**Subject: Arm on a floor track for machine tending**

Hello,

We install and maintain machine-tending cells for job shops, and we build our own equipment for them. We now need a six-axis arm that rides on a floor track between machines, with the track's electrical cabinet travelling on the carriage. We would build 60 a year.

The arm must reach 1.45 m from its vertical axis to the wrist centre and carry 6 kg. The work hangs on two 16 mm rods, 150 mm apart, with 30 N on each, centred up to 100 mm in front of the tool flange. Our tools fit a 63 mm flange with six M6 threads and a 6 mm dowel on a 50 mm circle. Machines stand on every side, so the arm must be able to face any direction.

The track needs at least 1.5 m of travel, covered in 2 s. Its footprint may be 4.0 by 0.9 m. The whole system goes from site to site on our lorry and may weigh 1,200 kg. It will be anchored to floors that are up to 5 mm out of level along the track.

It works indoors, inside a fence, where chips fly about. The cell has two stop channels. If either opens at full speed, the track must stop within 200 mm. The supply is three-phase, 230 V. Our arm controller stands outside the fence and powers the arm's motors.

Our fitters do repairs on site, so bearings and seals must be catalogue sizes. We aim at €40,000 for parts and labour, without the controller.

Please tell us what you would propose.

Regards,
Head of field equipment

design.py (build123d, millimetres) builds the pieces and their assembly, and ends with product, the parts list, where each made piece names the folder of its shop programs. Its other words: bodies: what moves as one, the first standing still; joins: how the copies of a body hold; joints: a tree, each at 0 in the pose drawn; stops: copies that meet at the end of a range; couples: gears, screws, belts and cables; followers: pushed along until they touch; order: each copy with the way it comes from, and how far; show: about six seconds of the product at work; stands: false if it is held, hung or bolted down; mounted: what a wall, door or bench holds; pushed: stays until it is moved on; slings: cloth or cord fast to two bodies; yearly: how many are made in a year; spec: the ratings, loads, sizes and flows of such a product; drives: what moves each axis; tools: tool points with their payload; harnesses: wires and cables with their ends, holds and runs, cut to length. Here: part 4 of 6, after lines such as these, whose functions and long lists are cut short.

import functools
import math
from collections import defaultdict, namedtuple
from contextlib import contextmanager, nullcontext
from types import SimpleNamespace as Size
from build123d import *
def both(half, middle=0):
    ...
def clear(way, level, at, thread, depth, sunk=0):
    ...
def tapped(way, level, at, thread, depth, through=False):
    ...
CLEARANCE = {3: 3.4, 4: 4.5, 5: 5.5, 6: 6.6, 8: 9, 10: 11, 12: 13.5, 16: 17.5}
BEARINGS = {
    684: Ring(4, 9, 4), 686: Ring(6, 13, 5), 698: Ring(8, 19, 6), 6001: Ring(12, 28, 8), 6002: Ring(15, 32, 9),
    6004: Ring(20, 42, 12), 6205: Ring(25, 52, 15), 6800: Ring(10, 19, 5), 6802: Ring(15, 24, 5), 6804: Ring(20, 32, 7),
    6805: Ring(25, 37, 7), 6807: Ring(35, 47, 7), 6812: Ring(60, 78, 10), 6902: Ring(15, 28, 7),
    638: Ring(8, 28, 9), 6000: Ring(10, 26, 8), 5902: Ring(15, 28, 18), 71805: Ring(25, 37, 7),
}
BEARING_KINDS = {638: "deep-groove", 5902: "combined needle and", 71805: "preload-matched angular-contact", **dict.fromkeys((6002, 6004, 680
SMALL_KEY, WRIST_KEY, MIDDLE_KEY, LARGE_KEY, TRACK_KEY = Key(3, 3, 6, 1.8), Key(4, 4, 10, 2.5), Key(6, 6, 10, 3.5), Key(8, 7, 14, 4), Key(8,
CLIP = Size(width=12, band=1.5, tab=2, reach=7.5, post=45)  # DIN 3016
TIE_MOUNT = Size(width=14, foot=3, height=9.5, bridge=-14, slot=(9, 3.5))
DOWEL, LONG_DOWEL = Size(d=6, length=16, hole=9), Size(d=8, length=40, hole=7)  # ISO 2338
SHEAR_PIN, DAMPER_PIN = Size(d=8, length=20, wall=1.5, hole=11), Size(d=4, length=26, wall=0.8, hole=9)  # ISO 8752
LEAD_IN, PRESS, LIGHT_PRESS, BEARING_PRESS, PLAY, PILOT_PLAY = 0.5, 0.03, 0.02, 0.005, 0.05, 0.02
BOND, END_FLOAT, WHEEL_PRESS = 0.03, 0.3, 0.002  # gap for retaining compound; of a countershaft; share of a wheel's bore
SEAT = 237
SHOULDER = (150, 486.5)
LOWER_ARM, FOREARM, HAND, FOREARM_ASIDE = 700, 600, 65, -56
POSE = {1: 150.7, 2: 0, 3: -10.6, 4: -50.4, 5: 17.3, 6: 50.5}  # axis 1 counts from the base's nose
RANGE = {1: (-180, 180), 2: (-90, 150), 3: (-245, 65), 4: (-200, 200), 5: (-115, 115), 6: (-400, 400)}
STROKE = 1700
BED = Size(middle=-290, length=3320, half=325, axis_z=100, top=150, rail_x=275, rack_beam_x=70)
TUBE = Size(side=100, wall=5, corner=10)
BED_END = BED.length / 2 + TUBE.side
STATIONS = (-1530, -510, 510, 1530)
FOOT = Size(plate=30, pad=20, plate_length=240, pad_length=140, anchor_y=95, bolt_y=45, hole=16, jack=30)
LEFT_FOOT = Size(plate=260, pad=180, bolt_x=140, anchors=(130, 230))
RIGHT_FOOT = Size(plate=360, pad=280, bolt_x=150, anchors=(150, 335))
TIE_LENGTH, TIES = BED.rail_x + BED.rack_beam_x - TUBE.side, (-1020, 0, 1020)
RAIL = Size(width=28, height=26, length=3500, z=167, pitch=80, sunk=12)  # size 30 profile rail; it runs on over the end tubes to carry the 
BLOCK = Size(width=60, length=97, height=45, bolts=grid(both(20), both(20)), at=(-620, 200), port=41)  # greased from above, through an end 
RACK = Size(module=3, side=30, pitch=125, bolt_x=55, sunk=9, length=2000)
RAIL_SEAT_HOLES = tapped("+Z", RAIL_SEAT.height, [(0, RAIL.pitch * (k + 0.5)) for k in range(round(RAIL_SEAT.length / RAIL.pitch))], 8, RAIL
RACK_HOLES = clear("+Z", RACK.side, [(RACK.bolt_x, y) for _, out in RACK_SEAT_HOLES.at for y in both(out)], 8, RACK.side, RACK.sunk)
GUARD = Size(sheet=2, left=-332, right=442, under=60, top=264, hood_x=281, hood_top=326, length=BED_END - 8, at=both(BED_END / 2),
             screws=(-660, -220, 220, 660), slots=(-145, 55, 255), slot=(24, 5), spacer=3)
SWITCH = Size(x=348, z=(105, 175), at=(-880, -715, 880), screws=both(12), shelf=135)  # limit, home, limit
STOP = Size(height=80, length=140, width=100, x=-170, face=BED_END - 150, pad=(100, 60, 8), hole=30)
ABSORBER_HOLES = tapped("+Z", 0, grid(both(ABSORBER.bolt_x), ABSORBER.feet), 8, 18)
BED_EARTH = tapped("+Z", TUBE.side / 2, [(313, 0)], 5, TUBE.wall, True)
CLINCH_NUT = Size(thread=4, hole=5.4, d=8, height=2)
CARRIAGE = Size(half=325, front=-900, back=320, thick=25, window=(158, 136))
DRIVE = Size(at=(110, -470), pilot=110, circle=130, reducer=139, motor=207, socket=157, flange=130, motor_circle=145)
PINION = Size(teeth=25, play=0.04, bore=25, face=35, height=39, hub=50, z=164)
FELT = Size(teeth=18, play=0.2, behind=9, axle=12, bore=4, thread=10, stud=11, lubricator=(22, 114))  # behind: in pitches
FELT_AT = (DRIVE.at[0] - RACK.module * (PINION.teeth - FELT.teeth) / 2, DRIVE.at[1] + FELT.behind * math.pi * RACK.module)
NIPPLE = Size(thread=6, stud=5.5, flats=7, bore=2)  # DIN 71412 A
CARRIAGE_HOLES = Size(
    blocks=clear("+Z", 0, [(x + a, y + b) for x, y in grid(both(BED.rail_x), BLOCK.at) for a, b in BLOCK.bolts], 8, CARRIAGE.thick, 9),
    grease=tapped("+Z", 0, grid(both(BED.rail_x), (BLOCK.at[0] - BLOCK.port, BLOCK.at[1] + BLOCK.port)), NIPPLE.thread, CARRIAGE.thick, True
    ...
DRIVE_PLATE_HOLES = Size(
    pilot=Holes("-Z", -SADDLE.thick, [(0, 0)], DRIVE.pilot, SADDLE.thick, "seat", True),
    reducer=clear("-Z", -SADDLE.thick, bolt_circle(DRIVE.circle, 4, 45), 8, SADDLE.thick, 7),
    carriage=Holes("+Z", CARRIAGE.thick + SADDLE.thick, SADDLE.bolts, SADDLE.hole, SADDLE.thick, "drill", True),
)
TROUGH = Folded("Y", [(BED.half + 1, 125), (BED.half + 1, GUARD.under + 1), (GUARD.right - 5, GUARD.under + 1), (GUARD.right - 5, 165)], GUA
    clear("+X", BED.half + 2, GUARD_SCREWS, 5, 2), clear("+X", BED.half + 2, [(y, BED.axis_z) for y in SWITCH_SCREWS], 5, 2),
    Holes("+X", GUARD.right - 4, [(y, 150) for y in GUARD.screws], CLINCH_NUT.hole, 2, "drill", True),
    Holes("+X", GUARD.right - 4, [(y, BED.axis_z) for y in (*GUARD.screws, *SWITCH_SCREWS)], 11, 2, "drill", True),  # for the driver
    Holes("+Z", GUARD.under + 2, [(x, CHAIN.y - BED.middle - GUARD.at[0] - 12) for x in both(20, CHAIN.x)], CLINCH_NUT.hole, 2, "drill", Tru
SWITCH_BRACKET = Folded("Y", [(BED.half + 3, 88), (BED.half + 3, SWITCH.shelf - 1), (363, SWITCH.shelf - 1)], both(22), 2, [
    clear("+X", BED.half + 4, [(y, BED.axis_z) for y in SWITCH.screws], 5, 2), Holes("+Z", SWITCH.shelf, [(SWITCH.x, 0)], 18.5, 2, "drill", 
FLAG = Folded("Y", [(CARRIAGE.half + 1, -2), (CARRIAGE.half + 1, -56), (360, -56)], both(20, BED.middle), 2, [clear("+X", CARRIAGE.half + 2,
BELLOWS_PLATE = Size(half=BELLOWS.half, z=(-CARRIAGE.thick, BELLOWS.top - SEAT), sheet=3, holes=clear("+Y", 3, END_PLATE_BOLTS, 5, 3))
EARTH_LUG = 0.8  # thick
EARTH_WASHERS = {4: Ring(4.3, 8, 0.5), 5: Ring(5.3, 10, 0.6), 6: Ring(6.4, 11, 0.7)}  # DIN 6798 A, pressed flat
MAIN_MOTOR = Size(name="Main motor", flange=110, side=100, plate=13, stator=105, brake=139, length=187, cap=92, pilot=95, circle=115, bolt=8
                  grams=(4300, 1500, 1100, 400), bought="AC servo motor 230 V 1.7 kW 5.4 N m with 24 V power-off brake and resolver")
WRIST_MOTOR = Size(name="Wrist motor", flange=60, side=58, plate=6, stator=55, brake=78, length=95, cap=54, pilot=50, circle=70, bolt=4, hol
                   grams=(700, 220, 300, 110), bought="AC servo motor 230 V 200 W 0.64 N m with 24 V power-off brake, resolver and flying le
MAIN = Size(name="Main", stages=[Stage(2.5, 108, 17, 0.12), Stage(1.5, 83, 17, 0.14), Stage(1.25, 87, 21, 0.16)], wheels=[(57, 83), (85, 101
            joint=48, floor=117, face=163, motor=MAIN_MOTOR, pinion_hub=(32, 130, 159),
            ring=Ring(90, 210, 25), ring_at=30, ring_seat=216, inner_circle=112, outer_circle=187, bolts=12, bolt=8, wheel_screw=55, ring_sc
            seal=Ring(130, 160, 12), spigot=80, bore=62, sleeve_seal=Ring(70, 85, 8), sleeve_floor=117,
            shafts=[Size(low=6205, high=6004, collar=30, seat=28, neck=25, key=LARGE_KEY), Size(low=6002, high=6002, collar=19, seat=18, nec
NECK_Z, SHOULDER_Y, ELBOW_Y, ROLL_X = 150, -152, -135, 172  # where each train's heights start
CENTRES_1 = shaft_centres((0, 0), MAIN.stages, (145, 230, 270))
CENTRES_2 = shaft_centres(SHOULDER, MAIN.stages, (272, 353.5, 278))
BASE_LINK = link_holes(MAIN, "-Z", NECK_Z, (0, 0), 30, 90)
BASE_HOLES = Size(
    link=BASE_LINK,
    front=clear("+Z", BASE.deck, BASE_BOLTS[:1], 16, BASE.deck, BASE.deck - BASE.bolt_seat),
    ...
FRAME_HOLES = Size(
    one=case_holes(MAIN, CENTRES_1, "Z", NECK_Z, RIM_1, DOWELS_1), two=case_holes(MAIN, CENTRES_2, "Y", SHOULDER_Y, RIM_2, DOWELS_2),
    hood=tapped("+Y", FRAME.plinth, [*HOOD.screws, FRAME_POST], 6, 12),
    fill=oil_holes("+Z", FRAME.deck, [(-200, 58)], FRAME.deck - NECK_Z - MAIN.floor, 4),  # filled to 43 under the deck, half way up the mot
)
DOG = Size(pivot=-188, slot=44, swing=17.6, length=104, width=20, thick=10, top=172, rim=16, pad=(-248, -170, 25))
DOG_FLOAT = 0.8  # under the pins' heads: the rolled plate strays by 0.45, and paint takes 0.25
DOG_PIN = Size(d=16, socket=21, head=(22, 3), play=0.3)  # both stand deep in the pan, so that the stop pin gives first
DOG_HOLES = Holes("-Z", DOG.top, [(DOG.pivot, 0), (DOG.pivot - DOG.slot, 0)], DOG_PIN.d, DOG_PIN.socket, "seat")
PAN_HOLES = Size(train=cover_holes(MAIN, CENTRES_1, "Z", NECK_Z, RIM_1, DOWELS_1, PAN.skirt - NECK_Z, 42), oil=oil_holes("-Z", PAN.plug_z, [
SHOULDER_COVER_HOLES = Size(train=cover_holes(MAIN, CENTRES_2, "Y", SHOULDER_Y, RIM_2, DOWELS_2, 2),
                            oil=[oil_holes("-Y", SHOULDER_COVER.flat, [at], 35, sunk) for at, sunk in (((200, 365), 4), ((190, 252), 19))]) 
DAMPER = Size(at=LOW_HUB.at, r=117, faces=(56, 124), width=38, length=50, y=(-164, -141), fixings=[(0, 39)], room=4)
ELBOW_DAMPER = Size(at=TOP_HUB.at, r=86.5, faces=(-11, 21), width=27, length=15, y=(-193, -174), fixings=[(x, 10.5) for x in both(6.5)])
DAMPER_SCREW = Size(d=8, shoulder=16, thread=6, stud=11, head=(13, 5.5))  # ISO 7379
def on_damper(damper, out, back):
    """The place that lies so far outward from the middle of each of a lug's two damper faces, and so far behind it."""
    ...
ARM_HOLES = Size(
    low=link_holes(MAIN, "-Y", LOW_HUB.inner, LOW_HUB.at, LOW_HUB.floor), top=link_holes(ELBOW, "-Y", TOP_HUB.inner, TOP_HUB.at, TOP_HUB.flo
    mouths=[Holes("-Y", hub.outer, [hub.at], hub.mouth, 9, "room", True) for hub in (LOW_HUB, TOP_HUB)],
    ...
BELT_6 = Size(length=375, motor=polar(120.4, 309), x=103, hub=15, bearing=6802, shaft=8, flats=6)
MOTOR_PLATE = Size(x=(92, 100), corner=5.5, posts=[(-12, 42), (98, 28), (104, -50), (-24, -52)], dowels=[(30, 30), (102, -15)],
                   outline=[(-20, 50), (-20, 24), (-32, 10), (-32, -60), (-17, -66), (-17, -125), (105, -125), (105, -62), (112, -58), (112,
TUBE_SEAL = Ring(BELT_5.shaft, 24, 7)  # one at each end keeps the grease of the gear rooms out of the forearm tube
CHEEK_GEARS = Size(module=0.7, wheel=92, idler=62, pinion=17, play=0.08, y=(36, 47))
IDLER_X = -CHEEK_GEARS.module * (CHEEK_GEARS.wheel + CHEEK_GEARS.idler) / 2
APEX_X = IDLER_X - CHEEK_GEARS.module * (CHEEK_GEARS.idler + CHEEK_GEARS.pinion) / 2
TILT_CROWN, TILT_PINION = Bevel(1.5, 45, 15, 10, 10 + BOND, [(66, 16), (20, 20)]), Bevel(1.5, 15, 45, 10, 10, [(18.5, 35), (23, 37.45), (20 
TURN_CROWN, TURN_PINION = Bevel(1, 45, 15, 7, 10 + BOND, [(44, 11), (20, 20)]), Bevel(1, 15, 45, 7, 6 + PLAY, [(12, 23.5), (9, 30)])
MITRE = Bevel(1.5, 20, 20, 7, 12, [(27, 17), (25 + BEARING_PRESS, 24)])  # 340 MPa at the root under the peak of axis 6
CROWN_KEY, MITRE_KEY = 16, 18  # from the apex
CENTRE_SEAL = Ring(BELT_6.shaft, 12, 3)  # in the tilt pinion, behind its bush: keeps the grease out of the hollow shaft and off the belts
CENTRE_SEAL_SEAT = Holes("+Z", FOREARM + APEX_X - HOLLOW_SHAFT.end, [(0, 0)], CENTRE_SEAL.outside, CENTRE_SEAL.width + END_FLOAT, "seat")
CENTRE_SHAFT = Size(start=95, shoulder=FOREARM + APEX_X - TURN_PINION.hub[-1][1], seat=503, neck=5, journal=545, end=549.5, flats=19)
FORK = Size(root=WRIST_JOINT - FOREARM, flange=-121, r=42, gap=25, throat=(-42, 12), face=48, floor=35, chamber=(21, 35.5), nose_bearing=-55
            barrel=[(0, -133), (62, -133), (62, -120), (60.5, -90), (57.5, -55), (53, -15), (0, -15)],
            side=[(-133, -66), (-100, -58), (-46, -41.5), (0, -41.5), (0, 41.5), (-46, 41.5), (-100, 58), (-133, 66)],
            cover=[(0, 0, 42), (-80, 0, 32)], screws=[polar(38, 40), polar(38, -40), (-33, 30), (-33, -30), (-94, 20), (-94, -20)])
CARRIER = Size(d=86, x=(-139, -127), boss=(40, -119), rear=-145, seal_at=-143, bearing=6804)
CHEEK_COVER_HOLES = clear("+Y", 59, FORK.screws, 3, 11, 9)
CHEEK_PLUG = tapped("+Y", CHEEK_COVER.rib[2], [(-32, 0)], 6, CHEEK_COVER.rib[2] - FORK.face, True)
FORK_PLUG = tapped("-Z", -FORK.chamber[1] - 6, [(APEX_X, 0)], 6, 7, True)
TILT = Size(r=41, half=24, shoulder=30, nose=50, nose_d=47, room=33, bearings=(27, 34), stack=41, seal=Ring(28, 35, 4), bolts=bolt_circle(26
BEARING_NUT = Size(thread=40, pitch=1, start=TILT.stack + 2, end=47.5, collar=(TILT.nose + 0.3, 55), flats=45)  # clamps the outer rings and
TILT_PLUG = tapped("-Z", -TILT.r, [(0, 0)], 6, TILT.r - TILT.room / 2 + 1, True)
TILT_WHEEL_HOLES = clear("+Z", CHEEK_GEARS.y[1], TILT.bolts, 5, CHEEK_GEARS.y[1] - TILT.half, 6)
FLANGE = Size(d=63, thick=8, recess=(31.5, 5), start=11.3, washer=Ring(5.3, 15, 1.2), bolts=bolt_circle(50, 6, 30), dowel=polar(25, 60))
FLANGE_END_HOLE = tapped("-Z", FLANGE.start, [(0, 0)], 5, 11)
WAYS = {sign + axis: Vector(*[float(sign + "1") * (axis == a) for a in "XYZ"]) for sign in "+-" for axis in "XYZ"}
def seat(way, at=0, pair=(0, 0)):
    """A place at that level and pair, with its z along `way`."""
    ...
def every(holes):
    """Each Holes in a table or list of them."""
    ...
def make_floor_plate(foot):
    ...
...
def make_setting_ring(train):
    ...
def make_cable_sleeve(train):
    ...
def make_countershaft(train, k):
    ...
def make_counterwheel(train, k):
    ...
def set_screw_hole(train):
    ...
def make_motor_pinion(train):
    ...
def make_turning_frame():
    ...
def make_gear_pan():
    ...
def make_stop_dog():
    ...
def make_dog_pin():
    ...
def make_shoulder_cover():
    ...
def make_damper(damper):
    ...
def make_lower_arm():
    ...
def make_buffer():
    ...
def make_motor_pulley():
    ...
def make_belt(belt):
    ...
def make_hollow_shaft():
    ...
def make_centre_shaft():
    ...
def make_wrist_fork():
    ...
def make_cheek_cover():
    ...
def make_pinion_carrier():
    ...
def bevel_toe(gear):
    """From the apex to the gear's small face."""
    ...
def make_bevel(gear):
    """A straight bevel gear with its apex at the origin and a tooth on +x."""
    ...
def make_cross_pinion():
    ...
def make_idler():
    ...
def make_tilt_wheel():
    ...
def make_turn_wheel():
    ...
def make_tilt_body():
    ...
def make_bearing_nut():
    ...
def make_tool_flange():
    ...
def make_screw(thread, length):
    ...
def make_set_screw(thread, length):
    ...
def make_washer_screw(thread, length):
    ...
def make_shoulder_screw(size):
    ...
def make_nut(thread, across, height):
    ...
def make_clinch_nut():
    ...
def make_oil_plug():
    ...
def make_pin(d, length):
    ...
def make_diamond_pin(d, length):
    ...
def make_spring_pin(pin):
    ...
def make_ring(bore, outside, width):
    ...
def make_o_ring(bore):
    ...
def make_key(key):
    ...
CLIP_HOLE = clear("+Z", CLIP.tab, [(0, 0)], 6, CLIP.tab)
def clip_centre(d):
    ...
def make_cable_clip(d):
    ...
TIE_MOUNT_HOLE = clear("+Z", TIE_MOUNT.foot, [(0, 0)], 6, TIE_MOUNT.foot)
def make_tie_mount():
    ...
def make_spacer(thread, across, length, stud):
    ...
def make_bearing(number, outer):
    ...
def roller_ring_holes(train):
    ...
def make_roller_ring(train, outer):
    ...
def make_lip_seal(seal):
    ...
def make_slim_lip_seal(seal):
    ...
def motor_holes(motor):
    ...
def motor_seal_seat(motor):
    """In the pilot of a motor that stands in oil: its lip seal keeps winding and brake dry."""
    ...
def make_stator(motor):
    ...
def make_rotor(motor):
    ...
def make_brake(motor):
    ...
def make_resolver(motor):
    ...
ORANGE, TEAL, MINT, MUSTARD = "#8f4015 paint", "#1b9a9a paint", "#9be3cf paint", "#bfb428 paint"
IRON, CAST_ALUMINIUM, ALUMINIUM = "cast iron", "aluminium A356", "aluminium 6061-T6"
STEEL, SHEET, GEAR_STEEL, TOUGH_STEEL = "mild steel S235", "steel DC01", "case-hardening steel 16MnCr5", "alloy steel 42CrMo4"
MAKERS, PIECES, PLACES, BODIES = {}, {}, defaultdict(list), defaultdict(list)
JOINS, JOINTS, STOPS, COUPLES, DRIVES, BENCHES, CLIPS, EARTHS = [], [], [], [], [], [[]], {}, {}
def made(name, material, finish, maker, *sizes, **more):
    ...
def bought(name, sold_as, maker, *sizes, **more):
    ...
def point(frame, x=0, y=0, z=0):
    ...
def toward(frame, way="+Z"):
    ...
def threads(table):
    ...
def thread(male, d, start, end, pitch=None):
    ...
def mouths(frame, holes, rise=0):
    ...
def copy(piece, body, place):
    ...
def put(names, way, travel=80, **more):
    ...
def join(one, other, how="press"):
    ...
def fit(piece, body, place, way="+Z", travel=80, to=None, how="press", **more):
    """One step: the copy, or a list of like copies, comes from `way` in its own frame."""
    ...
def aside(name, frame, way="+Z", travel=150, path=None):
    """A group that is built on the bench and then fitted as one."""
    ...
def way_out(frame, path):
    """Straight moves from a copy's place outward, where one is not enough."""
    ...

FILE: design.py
def screws(body, frame, holes, length, path=None, painted=False):
    """Class 12.9. Every screw on the carriage and the arm goes in with thread-locking compound, earth screws apart."""
    size, sunk = next(m for m, d in CLEARANCE.items() if holes.d <= d + (m == 8)), holes.head[1] if holes.head else 0
    name, finish = ("Painted screw", {"finish": ORANGE}) if painted else ("Screw", {})
    piece = bought(f"{name} M{size}x{length}", f"ISO4762 M{size}x{length}", make_screw, size, length, **finish)
    return fit(piece, body, mouths(frame, holes, -sunk), travel=length + 2 + sunk, **way_out(frame, path))


def washer_screws(body, frame, holes, size, length):
    piece = bought(f"Washer screw M{size}x{length}", f"socket screw M{size} x {length} with captive washer", make_washer_screw, size, length,
                   material="bolt steel 23MnB4", finish="blackened steel", threads=[thread(True, size, 0, size / 5 - length)])
    return fit(piece, body, mouths(frame, holes), travel=length + 2)


def motor_screws(body, place, motor):
    if motor.hole == CLEARANCE[motor.bolt]:
        return screws(body, place, motor_holes(motor), motor.screw)
    return washer_screws(body, place, motor_holes(motor), motor.bolt, motor.screw)


def earth_screw(name, body, frame, holes, length, path=None):
    """A screw of its own for each earth lug, which lies on a serrated washer on metal that is kept bare of paint."""
    size, (face,) = next(m for m, d in CLEARANCE.items() if holes.d <= d), mouths(frame, holes)
    washer = EARTH_WASHERS[size]
    piece = bought(f"Serrated washer M{size}", f"DIN 6798 A serrated lock washer {washer.bore:g}", make_ring, *washer, material="spring steel", finish="zinc steel")
    fit(piece, body, face, travel=12, **way_out(frame, path))
    screw, = screws(body, frame * Pos(WAYS[holes.way] * (washer.width + EARTH_LUG)), holes, length, path)
    EARTHS[name] = {"on": screw, "by": f"ring M{size}", "at": point(face, z=washer.width), "row": toward(face)}


def set_screw(body, frame, holes, length):
    piece = bought(f"Set screw M{holes.d}x{length}", f"ISO4026 M{holes.d}x{length}", make_set_screw, holes.d, length)
    return fit(piece, body, mouths(frame, holes), travel=20)


def dowels(body, frame, holes, into, sunk=DOWEL.length / 2, pin=DOWEL):
    piece = bought(f"Dowel {pin.d}x{pin.length}" if pin is not DOWEL else "Dowel", f"ISO2338 {pin.d}x{pin.length}", make_pin, pin.d, pin.length)
    return fit(piece, body, mouths(frame, holes, -sunk), travel=pin.length + 9, to=into)


def locating_pins(body, frame, holes, into, sunk=DOWEL.length / 2, pin=DOWEL):
    """A round dowel places the mate; a diamond pin, with its lands square to the line between the two, clocks it."""
    dowels(body, frame, holes._replace(at=holes.at[:1]), into, sunk, pin)
    first, second = mouths(frame, holes, -sunk)
    line = (second.inverse() * first).position
    piece = bought(f"Diamond pin {pin.d}x{pin.length}", f"hardened diamond locating pin {pin.d} x {pin.length}, shank p6", make_diamond_pin, pin.d, pin.length, material="tool steel O1", finish="steel")
    fit(piece, body, second * Rot(0, 0, math.degrees(math.atan2(line.Y, line.X))), travel=pin.length + 9, to=into)


def spring_pins(pin, body, frame, holes, into, sunk):
    piece = bought(f"Spring pin {pin.d}x{pin.length}", f"ISO 8752 slotted spring pin {pin.d} x {pin.length}", make_spring_pin, pin, material="spring steel", finish="blackened steel")
    return fit(piece, body, mouths(frame, holes, -sunk), travel=pin.length + 9, to=into)


def key(size, body, frame, d, middle):
    name = f"{size.width}x{size.height}x{size.length}"
    return fit(bought(f"Key {name}", f"DIN 6885 A {name} parallel key", make_key, size, material="steel C45"), body, frame * Pos(d / 2 - size.sunk, 0, middle), "+X", 20)


def bearing(number, place, shaft_body, housing_body, way="+Z", travel=60, shaft=None, housing=None, seated="press"):
    # Rings, seals and dowels stand at nominal size: "press" is a k5 or m6 grip, a seal's oversize, or an H7 push fit between shoulders
    sizes = "x".join(map(str, BEARINGS[number]))
    sold_as = f"{BEARING_KINDS[number]} ball bearing {number} {sizes}" if number in BEARING_KINDS else f"BEARING {number}"
    rings = [copy(bought(f"Bearing {number} {part} ring", sold_as, make_bearing, number, part == "outer", material="bearing steel 100Cr6"), body, place)
             for part, body in (("inner", shaft_body), ("outer", housing_body))]
    put(rings, toward(place, way), travel)
    for ring, mate, how in zip(rings, (shaft, housing), ("press", seated)):
        if mate:
            join(ring, mate, how)
    return rings


def spacer_ring(number, width, body, place, way):
    """Lies against that bearing's inner ring; it is picked by its width to set the mesh or the preload."""
    bore, outside, _ = BEARINGS[number]
    sizes = bore + 0.1, bore + round(0.3 * (outside - bore), 1), width
    fit(bought(f"Spacer ring {bore}x{width}", "ground spacer ring {:g} x {:g} x {:g}".format(*sizes), make_ring, *sizes, material="steel C45"), body, place, way)


def lip_seal(size, body, place, way, into, maker=make_lip_seal):
    name = "x".join(map(str, size))
    return fit(bought(f"Lip seal {name}", f"radial shaft seal {name} NBR", maker, size, material="rubber NBR", finish="black rubber"), body, place, way, to=into)


def spacers(size, across, length, stud, body, places):
    ends = [thread(True, size, 0, -stud), thread(False, size, length, length - 2.5 * size)] if stud else [thread(False, size, length, 0)]
    piece = bought(f"Spacer M{size}x{length}", f"hexagon spacer M{size} x {length}", make_spacer, size, across, length, stud, material="free-cutting steel 11SMnPb30", finish="zinc steel", threads=ends)
    return fit(piece, body, places, travel=length + 40)


def cable_clip(name, body, foot, side, d, height=CLIP.post, path=None):
    """A clip that is opened, wrapped round the laid harness and screwed to its post, with its loop turned to that side."""
    spacers(6, 10, height, 9, body, foot)
    top, (x, z) = foot * Pos(0, 0, height) * Rot(0, 0, side), clip_centre(d)
    piece = bought(f"Cable clip {d}", f"DIN 3016 lined cable clip {d} x {CLIP.width}", make_cable_clip, d, material=SHEET, finish="zinc steel")
    clip = fit(piece, body, top, travel=70, **way_out(foot, path))
    screws(body, top, CLIP_HOLE, 12)
    CLIPS[name] = {"by": clip, "after": clip, "at": point(top, x, 0, z), "along": toward(top, "+Y")}


def oil_plugs(body, frame, holes):
    piece = bought("Oil plug", "screw plug M10 with bonded seal", make_oil_plug, material=STEEL, finish=ORANGE, threads=[thread(True, 10, 0, -8)])
    for some in every(holes):
        fit(piece, body, mouths(frame, some, -some.head[1]), travel=40)


def grease_plugs(body, frame, table):
    for holes in every(table):
        set_screw(body, frame, holes, 6)


def hinge(name, on, moves, place, **more):
    JOINTS.append({"name": name, "type": "hinge", "on": on, "moves": moves, "at": point(place), "axis": toward(place), **more})


def axis(number, on, moves, place):
    # The controller ends every range; axes 1 to 3 meet their mechanical stops 2 degrees beyond it.
    hinge(f"axis {number}", on, moves, place, range=[end - POSE[number] for end in RANGE[number]])


def geared(follower, driver, ratio, between, **more):
    COUPLES.append({"follows": follower, "drive": driver, "ratio": ratio, "between": between, **more})


def meshed(place, teeth, mate, mate_teeth):
    """The place, turned about its axis until its teeth stand in the gaps of its mate."""
    seen, seeing = (math.degrees(math.atan2(p[1], p[0])) for p in (point(mate.inverse() * place, z=100), point(place.inverse() * mate, z=100)))
    return place * Rot(0, 0, seeing + (180 + seen * mate_teeth) / teeth)


def drive(joint, motor, rated, peak, speed, **more):
    DRIVES.append({"joint": joint, "by": motor, "rated": rated, "peak": peak, "speed": speed, "brake": True, **more})


def servo(motor, body, rotor_body, place, rotor_place):
    parts = [("stator", make_stator), ("rotor", make_rotor), ("brake", make_brake), ("resolver", make_resolver)]
    finish = ORANGE if motor is MAIN_MOTOR else "black paint"
    names = [copy(bought(f"{motor.name} {part}", motor.bought, maker, motor, grams=grams, finish="steel" if part == "rotor" else finish),
                  *((rotor_body, rotor_place) if part == "rotor" else (body, place))) for (part, maker), grams in zip(parts, motor.grams)]
    put(names, toward(place))
    return names[:2]


def gear(name, maker, *sizes):
    return made(name, GEAR_STEEL, "steel", maker, *sizes)


def shaft_places(train, frame, way, zero, centres, output):
    places = [output]
    for stage, centre in zip(train.stages, centres[1:]):
        places.append(meshed(frame * seat(way, zero, centre), stage.pinion, places[-1], stage.wheel))
    return places


def countershaft(train, k, body, place):
    """A pinion shaft with its keyed wheel; gives both."""
    speed, shaft = ("slow", "fast")[k], train.shafts[k]
    pinion = fit(gear(f"{train.name} {speed} pinion", make_countershaft, train, k), body, place)
    key(shaft.key, body, place, shaft.seat, sum(train.wheels[k + 1]) / 2)
    return pinion, fit(gear(f"{train.name} {speed} wheel", make_counterwheel, train, k), body, place, to=pinion)


def motor_with_pinion(train, number, body, place, pinion_place, steadied_in=None):
    rotor, lift, motor = f"motor {number}", Pos(0, 0, train.face), train.motor
    with aside(f"motor {number} with pinion", place):
        unit = servo(motor, body, rotor, place * lift, pinion_place * lift)
        if motor.seal:  # lip to the oil, over a fitting sleeve
            recess = motor_seal_seat(motor)
            lip_seal(motor.seal, body, mouths(place * lift, recess, -recess.depth), "+Z", unit[0])
        with aside(f"pinion {number} with bearing", pinion_place, "-Z", 80) if steadied_in else nullcontext():
            pinion = fit(gear(f"{train.name} motor pinion", make_motor_pinion, train), rotor, pinion_place, "-Z", to=unit[1], how="glue")
            if steadied_in:
                bearing(6802, pinion_place * Pos(0, 0, train.pinion_hub[1] - BEARINGS[6802].width), rotor, body, "-Z", shaft=pinion, housing=steadied_in)
        set_screw(rotor, pinion_place, set_screw_hole(train)._replace(level=motor.shaft / 2 + 3.5), 4)
        if motor.ring:
            fit(bought(f"O-ring {motor.ring}x2", f"ORING {motor.ring}x2", make_o_ring, motor.ring), body, place * lift * Pos(0, 0, 0.8), "-Z")
    motor_screws(body, place * lift, motor)
    return unit, pinion


def couple_train(train, number, on, places, wheels, pinions, sense):
    names = [f"axis {number}", *[f"{speed} shaft {number}" for speed, _ in zip(("slow", "fast"), train.shafts)], f"motor {number}"]
    for k, stage in enumerate(train.stages):
        hinge(names[k + 1], on, names[k + 1], places[k + 1] * Pos(0, 0, train.floor))
        geared(names[k + 1], names[k], -(1 if k else sense) * stage.wheel / stage.pinion, [pinions[k], wheels[k]])


def gearbox(train, number, body, link, case, frame, way, zero, centres, case_table, cover_piece, cover_table, sense, motor_turn=0):
    """Three spur stages in an oil space of the case, closed by a cover that carries the output on its roller ring."""
    out = frame * seat(way, zero, centres[0]) * Rot(0, 0, sense * POSE[number])
    places, wheels, pinions = shaft_places(train, frame, way, zero, centres, out), [None] * 3, [None] * 3
    bodies = [f"{speed} shaft {number}" for speed in ("slow", "fast")]
    lip_seal(train.sleeve_seal, body, out * Pos(0, 0, train.sleeve_floor + train.sleeve_seal.width) * Rot(180, 0, 0), "+Z", case)
    locating_pins(body, frame, case_table.dowels, case, 11)
    with aside(f"output {number}", out, "-Z"):
        cover = fit(cover_piece, body, frame)
        lip_seal(train.seal, body, out * Pos(0, 0, train.ring_at - train.seal.width - 2), "+Z", cover)
        sold_as, ring = "crossed roller bearing {}x{}x{}".format(*train.ring), frame * seat(way, zero + train.ring_at, centres[0])
        ring_seat = frame * seat(way, zero + train.ring_at, cover_table.train.ring.at[0])
        throw = (ring_seat.inverse() * ring).position
        eccentric = ring_seat * Rot(0, 0, math.degrees(math.atan2(throw.Y, throw.X)))
        fit(made(f"{train.name} setting ring", "steel C45", "steel", make_setting_ring, train), body, eccentric, to=cover, how="glue")
        put([copy(bought(f"{train.name} roller bearing {part} ring", sold_as, make_roller_ring, train, part == "outer", material="bearing steel 100Cr6"), owner, place)
             for part, owner, place in (("inner", link, out * Pos(0, 0, train.ring_at)), ("outer", body, ring))], toward(out))
        screws(body, ring, roller_ring_holes(train), train.ring_screw)  # only snug until the mesh is set
        hub = fit(made(f"{train.name} output hub", TOUGH_STEEL, "steel", make_output_hub, train), link, out, "-Z")
        dowels(link, out, output_hub_holes(train).dowel, hub)
        # The last mesh is set in a trial fit on the open cover: the wheel is marked and screwed on, and the bare slow pinion stands in a setting bush,
        # under a jig in the dowel holes. A pin through the wheel drags the setting ring round by its notch until the tightest spot has 0.02 of play.
        # The roller ring's screws are tightened through the wheel's windows, both gears come out, and retaining compound is wicked in round the setting ring
        spring_pins(SHEAR_PIN, link, out, output_hub_holes(train).pins, hub, SHEAR_PIN.length / 2)
        # Each wheel overlaps the next shaft's bearing. So the three are slid into mesh from the side in a comb jig, which lowers them into the cover as one.
        with aside(f"gear set {number}", out):
            wheels[0] = fit(gear(f"{train.name} output wheel", make_output_wheel, train), link, out)
            fit(made(f"{train.name} cable sleeve", "steel C45", "steel", make_cable_sleeve, train), link, out, to=wheels[0])
            # Both bearings are pressed on their shaft at the bench, by the inner ring; the outer rings then slide into the H7 seats of cover and case.
            for k, (shaft, place) in enumerate(zip(train.shafts, places[1:])):
                with aside(f"{bodies[k]} set", WORLD, tuple((place.position - places[k].position).normalized()), 80):
                    pinions[k], wheels[k + 1] = countershaft(train, k, bodies[k], place)
                    bearing(shaft.low, place * Pos(0, 0, train.joint - BEARINGS[shaft.low].width), bodies[k], body, "-Z", shaft=pinions[k], housing=cover)
                    bearing(shaft.high, place * Pos(0, 0, train.floor), bodies[k], body, shaft=pinions[k], housing=case)
        screws(link, out, output_wheel_holes(train)[0], train.wheel_screw)
    screws(body, frame, cover_table.train.rim, 18, painted=True)  # flange sealant closes this joint and the faces between hub, ring and wheel
    oil_plugs(body, frame, cover_table.oil)
    motor = frame * seat(way, zero, centres[3]) * Rot(0, 0, motor_turn)
    unit, pinions[2] = motor_with_pinion(train, number, body, motor, places[3])
    couple_train(train, number, body, places, wheels, pinions, sense)
    MOTOR_AT[number] = motor * Pos(0, 0, train.face)
    return unit


WORLD, MIDDLE, ON_SEAT, MOTOR_AT = Pos(), Pos(0, BED.middle, 0), Pos(0, 0, SEAT), {}
LINK_1 = ON_SEAT * Rot(0, 0, POSE[1] + 90)
LINK_2 = LINK_1 * Pos(SHOULDER[0], 0, SHOULDER[1]) * Rot(0, POSE[2], 0)
LINK_3 = LINK_2 * Pos(0, FOREARM_ASIDE, LOWER_ARM) * Rot(0, POSE[3], 0)
LINK_4 = LINK_3 * Rot(POSE[4], 0, 0)
WRIST = LINK_4 * Pos(FOREARM, 0, 0)
LINK_5 = WRIST * Rot(0, POSE[5], 0)
LINK_6 = LINK_5 * seat("+X") * Rot(0, 0, POSE[6])
HALF_TURNS = [Rot(0, 0, 0), Rot(0, 0, 180)]


def build_bed():
    feet = [(name, foot, [MIDDLE * Pos(0, y, 0) * half * Pos(-BED.half, 0, 0) for y in STATIONS]) for name, foot, half in zip(("Left", "Right"), (LEFT_FOOT, RIGHT_FOOT), HALF_TURNS)]
    for name, foot, places in feet:
        fit(made(f"{name} floor plate", STEEL, "#19f5b0 paint", make_floor_plate, foot), "bed", places)
    rails = [MIDDLE * Pos(x, 0, 0) for x in both(BED.rail_x)]
    with aside("welded bed", WORLD):
        pads = [fit(made(f"{name} foot pad", STEEL, MUSTARD, make_foot_pad, foot), "bed", [p * Pos(0, 0, FOOT.plate) for p in places]) for name, foot, places in feet]
        beams = fit(made("Rail beam", STEEL, MUSTARD, make_rail_beam), "bed", [p * Pos(0, 0, BED.axis_z) * half for p, half in zip(rails, HALF_TURNS[::-1])])
        third = fit(made("Rack beam", STEEL, MUSTARD, make_rack_beam), "bed", MIDDLE * Pos(BED.rack_beam_x, 0, BED.axis_z), travel=120)
        ties = fit(made("Cross tie", STEEL, MUSTARD, make_cross_tie), "bed", [MIDDLE * Pos((BED.rack_beam_x - BED.rail_x) / 2, y, BED.axis_z) for y in TIES], travel=120)
        ends = fit(made("End tube", STEEL, MUSTARD, make_end_tube), "bed", [MIDDLE * Pos(0, y, BED.axis_z) for y in both(BED_END - TUBE.side / 2)], travel=120)
        for beam, others in ((beams[0], pads[0] + ties + ends), (beams[1], pads[1] + ends), (third, pads[1] + ties + ends)):
            for other in others:
                join(beam, other, "weld")  # MAG fillets
        for beam, rail in zip(beams, rails):
            for half in HALF_TURNS:
                fit(made("Rail seat", STEEL, MUSTARD, make_rail_seat), "bed", rail * Pos(0, 0, BED.top) * half, to=beam, how="weld")
        for half in HALF_TURNS:
            fit(made("Rack seat", STEEL, MUSTARD, make_rack_seat), "bed", Pos(RACK.bolt_x, DRIVE.at[1], BED.top) * half, to=third, how="weld")
        stops = [fit(made("Stop block", STEEL, MUSTARD, make_stop_block), "bed", MIDDLE * Pos(STOP.x, 0, BED.top) * half * Pos(0, STOP.face, 0), to=end, how="weld")
                 for half, end in zip(HALF_TURNS, ends[::-1])]
    for _, foot, places in feet:
        for place in places:
            set_screw("bed", place * Pos(0, 0, FOOT.plate), foot_pad_holes(foot).jack._replace(level=FOOT.jack), FOOT.jack)
            washer_screws("bed", place * Pos(0, 0, FOOT.plate), foot_pad_holes(foot).bolts, 12, 50)
    guide = "size 30 profile rail guide, 3.5 m, with ball blocks that are greased from above"
    for rail in rails:
        fit(bought("Guide rail", guide, make_guide_rail, material="bearing steel 100Cr6", grams=15600), "bed", rail * Pos(0, 0, RAIL.z))
        for half in HALF_TURNS:
            screws("bed", rail * half, clear("+Z", RAIL.z + RAIL.height, RAIL_SEAT_HOLES.at, 8, RAIL.height, RAIL.sunk), 25)
    runner = bought("Guide block", guide, make_guide_block, material="bearing steel 100Cr6", grams=880, threads=threads(tapped("+Z", BLOCK.height, BLOCK.bolts, 8, 11)))
    for y, half in zip(BLOCK.at, HALF_TURNS[::-1]):
        fit(runner, "carriage", [Pos(x, y, RAIL.z) * half for x in both(BED.rail_x)], "+Y", 1500)
    fit(bought("Rack", "gear rack module 3, 30 x 30 x 2000, hardened", make_rack, material="steel C45", finish="blackened steel"), "bed", Pos(0, DRIVE.at[1], RAIL.z))
    screws("bed", Pos(0, DRIVE.at[1], RAIL.z), RACK_HOLES, 35)
    for stop, place in zip(stops, PLACES["Stop block"]):
        fit(made("Stop pad", "rubber NR", "black rubber", make_stop_pad), "bed", place, "-Y", to=stop, how="glue")
    clinch = bought("Clinch nut", "self-clinching nut M4 for 2 mm sheet", make_clinch_nut, material="bolt steel 23MnB4", finish="zinc steel",
                    threads=[thread(False, CLINCH_NUT.thread, 0, -GUARD.sheet - CLINCH_NUT.height)])
    for y, name in zip(GUARD.at, ("near", "far")):
        place = MIDDLE * Pos(0, y, 0)
        with aside(f"{name} bottom guard set", place, "+X"):
            trough = fit(made("Bottom guard", SHEET, TEAL, make_bottom_guard), "bed", place)
            fit(clinch, "bed", mouths(place, TROUGH.holes[2]), "-Z", 20, to=trough)  # pressing flows the sheet into the nut's knurl and undercut
            if name == "near":
                fit(clinch, "bed", mouths(place, TROUGH.holes[4]), "-Z", 20, to=trough)
            else:
                fit(bought("Edge strip", "rubber grommet strip for 2 mm sheet", make_edge_strip, material="rubber EPDM", finish="black rubber"), "bed", place, "+X", to=trough, how="snap")
        screws("bed", place, TROUGH.holes[0], 8)
    for y in SWITCH.at:
        place = MIDDLE * Pos(0, y, 0)
        fit(made("Switch bracket", SHEET, "zinc steel", make_switch_bracket), "bed", place)
        screws("bed", place, SWITCH_BRACKET.holes[0], 10, [(130, 0, 0)])
        nut = bought("Switch nut", "thin nut M18 x 1", make_nut, 18, 24, 4, material="brass C360", finish="chrome", threads=[thread(False, 18, 4, 0, 1)])
        with aside(f"switch at {y}", place):
            fit(bought("Proximity switch", "inductive proximity switch M18, 24 V two-wire, 7 mm, with lead", make_proximity_switch, grams=110, finish="chrome",
                       threads=[thread(True, 18, SWITCH.z[1], SWITCH.z[0] + 10, 1)]), "bed", place * Pos(SWITCH.x, 0, 0))
            fit(nut, "bed", place * Pos(SWITCH.x, 0, SWITCH.shelf) * Rot(0, 0, 30))
        fit(nut, "bed", place * Pos(SWITCH.x, 0, SWITCH.shelf - 6) * Rot(0, 0, 30), path=[[0, 0, -42], [40, 0, 0], [0, 0, 120]])
    earth_screw("bed", "bed", PLACES["End tube"][1], BED_EARTH, 8)


def build_carriage():
    under = ON_SEAT * Pos(*DRIVE.at, -CARRIAGE.thick)
    shaft, motor = under * HALF_TURNS[1], under * Pos(0, 0, DRIVE.reducer)
    reducer = "planetary reducer, 120 frame, 10:1, 230 N m rated and 410 peak, output on tapered rollers for 9 kN radial"
    servo_motor = "AC servo motor 1.8 kW 11.5 N m 230 V, 3000 rpm at most, with encoder and 24 V 20 N m power-off brake"
    with aside("carriage with drive", WORLD):
        plate = fit(made("Carriage plate", STEEL, "grey paint", make_carriage_plate), "carriage", ON_SEAT)
        fit(made("Switch flag", SHEET, "zinc steel", make_switch_flag), "carriage", ON_SEAT, "+X")
        screws("carriage", ON_SEAT, FLAG.holes[0], 10)
        for y, half in zip((CARRIAGE.back, CARRIAGE.front), HALF_TURNS):
            fit(made("Bellows plate", SHEET, MINT, make_bellows_plate), "carriage", ON_SEAT * Pos(0, y, 0) * half, "+Y")
            screws("carriage", ON_SEAT * Pos(0, y, 0) * half, BELLOWS_PLATE.holes, 12)
            fit(bought("Shock absorber", "hydraulic shock absorber M33, 50 mm stroke, 620 J, with foot mounts", make_absorber, grams=1100, finish="blackened steel", threads=threads(ABSORBER_HOLES)),
                "carriage", ON_SEAT * Pos(STOP.x, y, -CARRIAGE.thick) * half, "-Z")
        screws("carriage", ON_SEAT, CARRIAGE_HOLES.absorbers, 30)
        fit(bought("Grease nipple", "DIN 71412 A grease nipple M6", make_grease_nipple, material="free-cutting steel 11SMnPb30", finish="zinc steel",
                   threads=[thread(True, NIPPLE.thread, 0, -NIPPLE.stud)]), "carriage", mouths(ON_SEAT, CARRIAGE_HOLES.grease))
        oiler, sold_as = ON_SEAT * Pos(*FELT_AT, -CARRIAGE.thick), f"felt lubricating pinion module {RACK.module}, {FELT.teeth} teeth, on a hollow axle M{FELT.thread}"
        felt = [copy(bought("Felt pinion", sold_as, make_felt_pinion, material="felt", finish="white felt"), "felt pinion", oiler * HALF_TURNS[1]),
                copy(bought("Felt pinion axle", sold_as, make_felt_axle, material="steel C45", threads=[thread(True, FELT.thread, 0, FELT.stud)]), "carriage", oiler)]
        put(felt, toward(WORLD, "-Z"))
    screws("carriage", ON_SEAT, CARRIAGE_HOLES.blocks, 25)
    with aside("track gear", WORLD, travel=200):
        parts = [copy(bought("Track reducer case", reducer, make_track_reducer, grams=5200, finish="white paint", threads=threads(REDUCER_HOLES)), "carriage", under),
                 copy(bought("Track reducer output", reducer, make_reducer_output, grams=2200, finish="steel", threads=threads(REDUCER_END_HOLE)), "track pinion", shaft),
                 copy(bought("Track reducer input", reducer, make_reducer_input, grams=500, finish="steel"), "track motor", under)]
        put(parts, toward(WORLD))
        fit(made("Drive plate", STEEL, "zinc steel", make_drive_plate), "carriage", under, "-Z", 120)
        screws("carriage", under, DRIVE_PLATE_HOLES.reducer, 16)
        key(TRACK_KEY, "track pinion", shaft, PINION.bore, REDUCER_SHAFT + 19)
        pinion = fit(made("Track pinion", TOUGH_STEEL, "steel", make_track_pinion), "track pinion", shaft * Pos(0, 0, REDUCER_SHAFT - 0.5), "-Z", to=parts[1])  # put on warm
        fit(bought("End washer", "shaft end washer 9 x 34 x 4", make_ring, 9, 34, 4, material=STEEL), "track pinion", shaft * Pos(0, 0, REDUCER_SHAFT - 4.5), "-Z")
        screws("track pinion", shaft, clear("-Z", REDUCER_SHAFT - 4.5, [(0, 0)], 8, 4), 20)
    washer_screws("carriage", under, DRIVE_PLATE_HOLES.carriage, 10, 35)
    unit = [copy(bought("Track motor stator", servo_motor, make_track_motor, grams=7900, finish="dark grey paint"), "carriage", motor),
            copy(bought("Track motor rotor", servo_motor, make_track_rotor, grams=2500, finish="steel"), "track motor", motor)]
    put(unit, toward(WORLD))
    join(unit[1], parts[2])  # the reducer's own clamp hub grips the shaft
    screws("carriage", motor, TRACK_MOTOR_HOLES, 25)
    locating_pins("carriage", ON_SEAT, CARRIAGE_HOLES.pins, plate)
    JOINTS.append({"name": "track", "type": "slide", "on": "bed", "moves": "carriage", "at": point(ON_SEAT), "axis": [0, 1, 0], "range": both(STROKE / 2)})
    hinge("track pinion", "carriage", "track pinion", under)
    hinge("track motor", "carriage", "track motor", motor)
    geared("track pinion", "track", 360 / (math.pi * RACK.module * PINION.teeth), [pinion, "Rack-1"])
    hinge("felt pinion", "carriage", "felt pinion", oiler * Pos(0, 0, FELT_TOP - RACK.side / 2))
    geared("felt pinion", "track", 360 / (math.pi * RACK.module * FELT.teeth), [felt[0], "Rack-1"])
    geared("track motor", "track pinion", 10, [parts[2], parts[1]], unit=True)
    # The amplifier's limits hold the peak and the speed, for the sake of the shock absorbers
    drive("track", unit, 2900, 3000, 1100)  # the rated force holds to 590 mm/s, the motor's 1500 rpm; above that its 1.8 kW do


def stop_dog():
    place = LINK_1 * Pos(DOG.pivot, 0, DOG.top - DOG_FLOAT / 2)
    dog = fit(made("Stop dog", "wear steel 450 HB", ORANGE, make_stop_dog), "stop dog", place, "-Z")
    _, guide = fit(made("Dog pin", TOUGH_STEEL, ORANGE, make_dog_pin), "turning frame", mouths(LINK_1, DOG_HOLES, -DOG_PIN.socket), travel=40, to="Gear pan-1")
    hinge("stop dog", "turning frame", "stop dog", place * Pos(0, 0, -DOG.thick / 2), range=both(DOG.swing))
    STOPS.extend({"joint": "stop dog", "at": at, "between": [dog, guide]} for at in both(DOG.swing))

def build_shoulder():
    axis(1, "carriage", "turning frame", LINK_1 * Pos(0, 0, NECK_Z + MAIN.ring_at))
    axis(2, "turning frame", "lower arm", LINK_2 * seat("+Y", SHOULDER_Y + MAIN.ring_at))
    with aside("arm foot", WORLD):
        case = fit(made("Turning frame", IRON, ORANGE, make_turning_frame), "turning frame", LINK_1)
        drive("axis 1", gearbox(MAIN, 1, "turning frame", "carriage", case, LINK_1, "+Z", NECK_Z, CENTRES_1, FRAME_HOLES.one,
                                made("Gear pan", IRON, ORANGE, make_gear_pan), PAN_HOLES, -1), 620, 1200, 150)
        drive("axis 2", gearbox(MAIN, 2, "turning frame", "lower arm", case, LINK_1, "+Y", SHOULDER_Y, CENTRES_2, FRAME_HOLES.two,
                                made("Shoulder cover", IRON, ORANGE, make_shoulder_cover), SHOULDER_COVER_HOLES, 1, 180), 620, 1200, 150)
        oil_plugs("turning frame", LINK_1, FRAME_HOLES.fill)
        stop_dog()
        with aside("base with stop pin", WORLD, "-Z"):
            base = fit(made("Base", IRON, ORANGE, make_base), "carriage", ON_SEAT)
            fit(made("Stop pin", TOUGH_STEEL, ORANGE, make_stop_pin), "carriage", mouths(ON_SEAT, BASE_HOLES.stop), to=base)
            foot, = mouths(ON_SEAT, BASE_HOLES.post)  # the harness is tied here by hand, through the rear window
            mount = fit(bought("Tie mount", "screw-on cable tie mount M6", make_tie_mount, material="PA6", finish="black plastic"), "carriage", foot, travel=90)
            screws("carriage", foot, TIE_MOUNT_HOLE, 12)
            CLIPS["base"] = {"tie": mount, "at": point(foot, 0, TIE_MOUNT.bridge, TIE_MOUNT.height + 10.5), "along": [0, 1, 0]}
        screws("carriage", ON_SEAT, BASE_LINK.bolts, 40)
    screws("carriage", ON_SEAT, BASE_HOLES.front, 40)
    for at in BASE_HOLES.rear.at:
        screws("carriage", ON_SEAT, BASE_HOLES.rear._replace(at=[at]), 40, [(0, 0, 149), (math.copysign(16, at[0]), 0, 0), (0, -190, 0)])
    with aside("lower arm with dampers", LINK_2, "-Y", 80):
        arm = fit(made("Lower arm", IRON, ORANGE, make_lower_arm), "lower arm", LINK_2)
        pins = spring_pins(DAMPER_PIN, "lower arm", LINK_2, ARM_HOLES.damper_pins, arm, DAMPER_PIN.hole - 0.5)
        for name, damper, seats in (("Damper", DAMPER, [None] * 2), ("Elbow damper", ELBOW_DAMPER, pins)):
            for face, behind, pin in zip(on_damper(damper, 0, 0), on_damper(damper, 0, 1), seats):
                place = Plane((face[0], damper.y[0], face[1]), x_dir=(face[1] - behind[1], 0, behind[0] - face[0]), z_dir=WAYS["+Y"]).location
                fit(made(name, "TPU", "black rubber", make_damper, damper), "lower arm", LINK_2 * place, travel=30, to=pin)
        size = DAMPER_SCREW
        fit(bought("Shoulder screw", f"ISO 7379 shoulder screw {size.d} x {size.shoulder}, M{size.thread}", make_shoulder_screw, size, material=TOUGH_STEEL, finish="blackened steel",
                   threads=[thread(True, size.thread, 0, -size.stud)]), "lower arm", mouths(LINK_2, ARM_HOLES.damper_screws), travel=40)
    screws("lower arm", LINK_2, ARM_HOLES.low.bolts, 30)
    fit(bought("Buffer", "rubber buffer 57 x 57 with M8 stud", make_buffer, material="rubber NR", finish=ORANGE, threads=[thread(True, 8, 0, -9)]), "lower arm", mouths(LINK_2, ARM_HOLES.buffer))


def bevel_gear(name, size, body, place, way="+Z", **more):
    sold_as = f"hardened and lapped bevel gear module {size.module}, {size.teeth} teeth"
    return fit(bought(name, sold_as, make_bevel, size, material=GEAR_STEEL, finish="blackened steel"), body, place, way, **more)


def cheek_places(name, way, wheel_place):
    """Where the idler, the cross shaft and the drive shaft of one cheek stand."""
    gears = CHEEK_GEARS
    stud = meshed(WRIST * seat(way, 0, (IDLER_X, 0)), gears.idler, wheel_place, gears.wheel)
    cross = meshed(WRIST * seat(way, 0, (APEX_X, 0)), gears.pinion, stud, gears.idler)
    shaft = meshed(WRIST * seat("-X", APEX_X), TILT_PINION.teeth, cross, TILT_CROWN.teeth)
    return Size(name=name, stud=stud, cross=cross, shaft=shaft, along=shaft * Pos(0, 0, FOREARM + APEX_X) * Rot(180, 0, 0))


def cheek_train(cheek, fork):
    cross_body, idler_body = f"{cheek.name} cross shaft", f"{cheek.name} idler"
    pin = fit(bought("Idler pin", "ISO2338 10x20", make_pin, 10, 20), "forearm", cheek.stud * Pos(0, 0, FORK.floor - 9), to=fork)
    # The idler runs between the cross pinion's bearings, which are pressed on at the bench: the two go into the cheek in mesh.
    with aside(f"{cheek.name} cheek gears", cheek.cross, travel=60):
        cheek.pinion = fit(gear("Cross pinion", make_cross_pinion), cross_body, cheek.cross, to=cheek.crown, how="glue")
        for z in (29, 24):
            bearing(6800, cheek.cross * Pos(0, 0, z), cross_body, "forearm", "-Z", shaft=cheek.pinion, housing=fork, seated="glue")
        _, cheek.steady = bearing(698, cheek.cross * Pos(0, 0, FORK.face), cross_body, "forearm", shaft=cheek.pinion)
        spacer_ring(6800, 4, cross_body, cheek.cross * Pos(0, 0, TILT_CROWN.hub[-1][1]), "-Z")
        key(SMALL_KEY, cross_body, cheek.cross, TILT_CROWN.bore, CROWN_KEY)
        with aside(f"{idler_body} set", WRIST, "+X", 40):
            cheek.idler = fit(gear("Idler", make_idler), idler_body, cheek.stud)
            bearing(6000, cheek.stud * Pos(0, 0, CHEEK_GEARS.y[0] + 1.5), "forearm", idler_body, shaft=pin, housing=cheek.idler, seated="glue")
    for body, place in ((idler_body, cheek.stud), (cross_body, cheek.cross), (f"{cheek.name} shaft", cheek.shaft)):
        hinge(body, "forearm", body, place * Pos(0, 0, CHEEK_GEARS.y[0]))


def build_wrist():
    left, along, nut = LINK_5 * seat("+Y"), WRIST * seat("+X"), BEARING_NUT
    right = meshed(LINK_5 * seat("-Y"), MITRE.teeth, LINK_6, MITRE.teeth)
    axis(5, "forearm", "wrist", left)
    axis(6, "wrist", "flange", LINK_6 * Pos(0, 0, HAND))
    hinge("turn wheel", "forearm", "turn wheel", right * Pos(0, 0, FORK.floor))
    fork = fit(made("Wrist fork", IRON, ORANGE, make_wrist_fork), "forearm", WRIST)
    with aside("tilt body set", WRIST, "+X"):
        body = fit(made("Tilt body", "steel C45", ORANGE, make_tilt_body, threads=[{**thread(False, nut.thread, 0, 0, nut.pitch), "from": [TILT.nose, 0, 0], "to": [nut.start, 0, 0]}]), "wrist", LINK_5)
        with aside("mitre set", right, travel=40):
            driving = bevel_gear("Mitre gear", MITRE, "turn wheel", right)
            bearing(6805, right * Pos(0, 0, MITRE.hub[0][1]), "turn wheel", "wrist", shaft=driving, housing=body, seated="glue")
        with aside("flange set", LINK_6, travel=80):
            flange = fit(made("Tool flange", TOUGH_STEEL, "steel", make_tool_flange), "flange", LINK_6)
            with aside("bearing nut set", LINK_6, "-Z", 60):
                keeper = fit(made("Bearing nut", "steel C45", ORANGE, make_bearing_nut, threads=[thread(True, nut.thread, nut.end, nut.start, nut.pitch)]), "wrist", LINK_5 * seat("+X"))
                lip_seal(TILT.seal, "wrist", LINK_6 * Pos(0, 0, nut.collar[1]) * Rot(180, 0, 0), "-Z", keeper)
            for z in TILT.bearings[::-1]:  # back to back
                bearing(71805, LINK_6 * Pos(0, 0, z), "flange", "wrist", "-Z", shaft=flange, housing=body)
            # The end screw draws gear, spacer and both inner rings against the flange's shoulder, which closes the pair's ground-in preload.
            behind, washer = MITRE.hub[-1][1], bevel_toe(MITRE) - FLANGE.washer.width
            sizes = MITRE.bore + 0.1, 28.5, TILT.bearings[0] - behind
            fit(bought("Flange spacer", "ground spacer ring {:g} x {:g} x {:g}".format(*sizes), make_ring, *sizes, material="steel C45"), "flange", LINK_6 * Pos(0, 0, behind), "-Z")
            key(WRIST_KEY, "flange", LINK_6, MITRE.bore, MITRE_KEY)
            driven = bevel_gear("Mitre gear", MITRE, "flange", LINK_6, "-Z", to=flange, how="glue")
            fit(bought("Flange washer", "ISO 7093 hardened washer 5.3 x 15 x 1.2", make_ring, *FLANGE.washer, material="steel C45"), "flange", LINK_6 * Pos(0, 0, washer), "-Z")
            screws("flange", LINK_6, clear("-Z", washer, [(0, 0)], FLANGE_END_HOLE.d, FLANGE.washer.width), 10)
        grease_plugs("wrist", LINK_5, TILT_PLUG)
    # A differential: the turn wheel also follows axis 5, and both inner shafts follow axis 4; the controller adds these turns
    geared("turn wheel", "axis 6", -1, [driving, driven])
    with aside("tilt wheel set", left, travel=60):
        tilt_wheel = fit(gear("Tilt wheel", make_tilt_wheel), "wrist", left)
        bearing(6807, left * Pos(0, 0, 27), "wrist", "forearm", "-Z", shaft=tilt_wheel, housing=fork, seated="glue")
        spacer_ring(6807, 3, "wrist", left * Pos(0, 0, TILT.half), "-Z")
        pilot, _ = bearing(686, left * Pos(0, 0, 16), "turn wheel", "wrist", "-Z", housing=tilt_wheel)
    screws("wrist", left, TILT_WHEEL_HOLES, 25)
    with aside("turn wheel set", right, travel=90):
        turn_wheel = fit(gear("Turn wheel", make_turn_wheel), "turn wheel", right, to=pilot)
        bearing(6902, right * Pos(0, 0, 27), "turn wheel", "forearm", "-Z", shaft=turn_wheel, housing=fork)
        key(WRIST_KEY, "turn wheel", right, MITRE.bore, MITRE_KEY)
    join(turn_wheel, driving, "glue")  # the wrist's bevel gears slide onto their keys by hand, with retaining compound
    tilt, turning = cheek_places("tilt", "+Y", left), cheek_places("turn", "-Y", right)
    with aside("centre shaft set", WRIST, "-X"):
        shaft = fit(made("Centre shaft", TOUGH_STEEL, "steel", make_centre_shaft), "turn shaft", turning.along)
        turning.bevel = bevel_gear("Turn bevel pinion", TURN_PINION, "turn shaft", turning.shaft, "-Z", to=shaft, how="glue")
        bearing(684, turning.along * Pos(0, 0, CENTRE_SHAFT.journal), "turn shaft", "forearm", shaft=shaft, housing=fork)
        for cheek, size in ((tilt, TILT_CROWN), (turning, TURN_CROWN)):
            cheek.crown = bevel_gear(f"{cheek.name.title()} bevel wheel", size, f"{cheek.name} cross shaft", cheek.cross)
    for cheek in (tilt, turning):
        cheek_train(cheek, fork)
    with aside("hollow shaft set", WRIST, "-X", 420):
        carrier = fit(made("Pinion carrier", ALUMINIUM, "aluminium", make_pinion_carrier), "forearm", along)
        lip_seal(TUBE_SEAL, "forearm", along * Pos(0, 0, CARRIER.seal_at), "+Z", carrier)
        with aside("tilt pinion set", tilt.shaft, "-Z", 80):
            tilt.bevel = bevel_gear("Tilt bevel pinion", TILT_PINION, "tilt shaft", tilt.shaft)
            fit(bought("Shaft bush", "wrapped plain bush 8 x 10 x 8", make_ring, BELT_6.shaft + PLAY, 10 + LIGHT_PRESS, 8, material="phosphor bronze"), "tilt shaft", tilt.shaft * Pos(0, 0, 31), to=tilt.bevel)
            mouth, = mouths(tilt.shaft, CENTRE_SEAL_SEAT, -END_FLOAT)  # lip to the bush; a fitting sleeve covers the centre shaft's flats as they pass
            lip_seal(CENTRE_SEAL, "tilt shaft", mouth * Rot(180, 0, 0), "-Z", tilt.bevel, make_slim_lip_seal)
            for k in (1, 2):
                bearing(CARRIER.bearing, along * Pos(0, 0, CARRIER.boss[1] - k * BEARINGS[CARRIER.bearing].width), "tilt shaft", "forearm", "-Z", shaft=tilt.bevel, housing=carrier)
        fit(made("Hollow shaft", "steel C45", "steel", make_hollow_shaft), "tilt shaft", tilt.along, "-Z", to=tilt.bevel, how="glue")
    for cheek, wheel, driver in ((tilt, tilt_wheel, "axis 5"), (turning, turn_wheel, "turn wheel")):
        geared(f"{cheek.name} idler", driver, -CHEEK_GEARS.wheel / CHEEK_GEARS.idler, [cheek.idler, wheel])
        geared(f"{cheek.name} cross shaft", f"{cheek.name} idler", -CHEEK_GEARS.idler / CHEEK_GEARS.pinion, [cheek.pinion, cheek.idler])
        geared(f"{cheek.name} shaft", f"{cheek.name} cross shaft", -TILT_CROWN.teeth / TILT_PINION.teeth, [cheek.bevel, cheek.crown])
    for cheek, place in ((tilt, WRIST), (turning, WRIST * Rot(180, 0, 0))):
        fit(made("Cheek cover", CAST_ALUMINIUM, ORANGE, make_cheek_cover), "forearm", place, "+Y", to=cheek.steady)
        screws("forearm", place, CHEEK_COVER_HOLES, 8, painted=True)  # on flange sealant
        grease_plugs("forearm", place, CHEEK_PLUG)
    grease_plugs("forearm", WRIST, FORK_PLUG)
    return tilt.along, turning.along


def belt_drive(number, name, belt, wheel):
    place, rotor = LINK_3 * seat("-X", MOTOR_PLATE.x[0], belt.motor) * Rot(0, 0, -90), f"motor {number}"
    with aside(f"motor {number} with pulley", place):
        unit = servo(WRIST_MOTOR, "elbow", rotor, place, place * Rot(0, 0, 90))
        pulley = fit(bought("Motor pulley", "timing pulley HTD 5M, 12 teeth, 9 wide", make_motor_pulley, material=STEEL), rotor, LINK_3 * seat("+X", belt.x, belt.motor), to=unit[1], how="glue")
    motor_screws("elbow", place, WRIST_MOTOR)
    # The endless belt is hung on its large pulley before the motor plate goes on. The small pulley comes through the wide hole off centre
    # and picks it up; the motor is pulled out to the belt's tension and screwed down, all before the unit enters the housing
    loop = fit(bought(f"Belt {belt.length}", f"timing belt HTD {belt.length}-5M-9", make_belt, belt, material="rubber CR", finish="black rubber"), "elbow", LINK_3, in_place="threaded")
    hinge(rotor, "elbow", rotor, LINK_3 * seat("+X", belt.x, belt.motor))
    COUPLES.append({"follows": rotor, "drive": f"{name} shaft", "between": [pulley, wheel], "belt": loop})
    MOTOR_AT[number] = place
    return unit
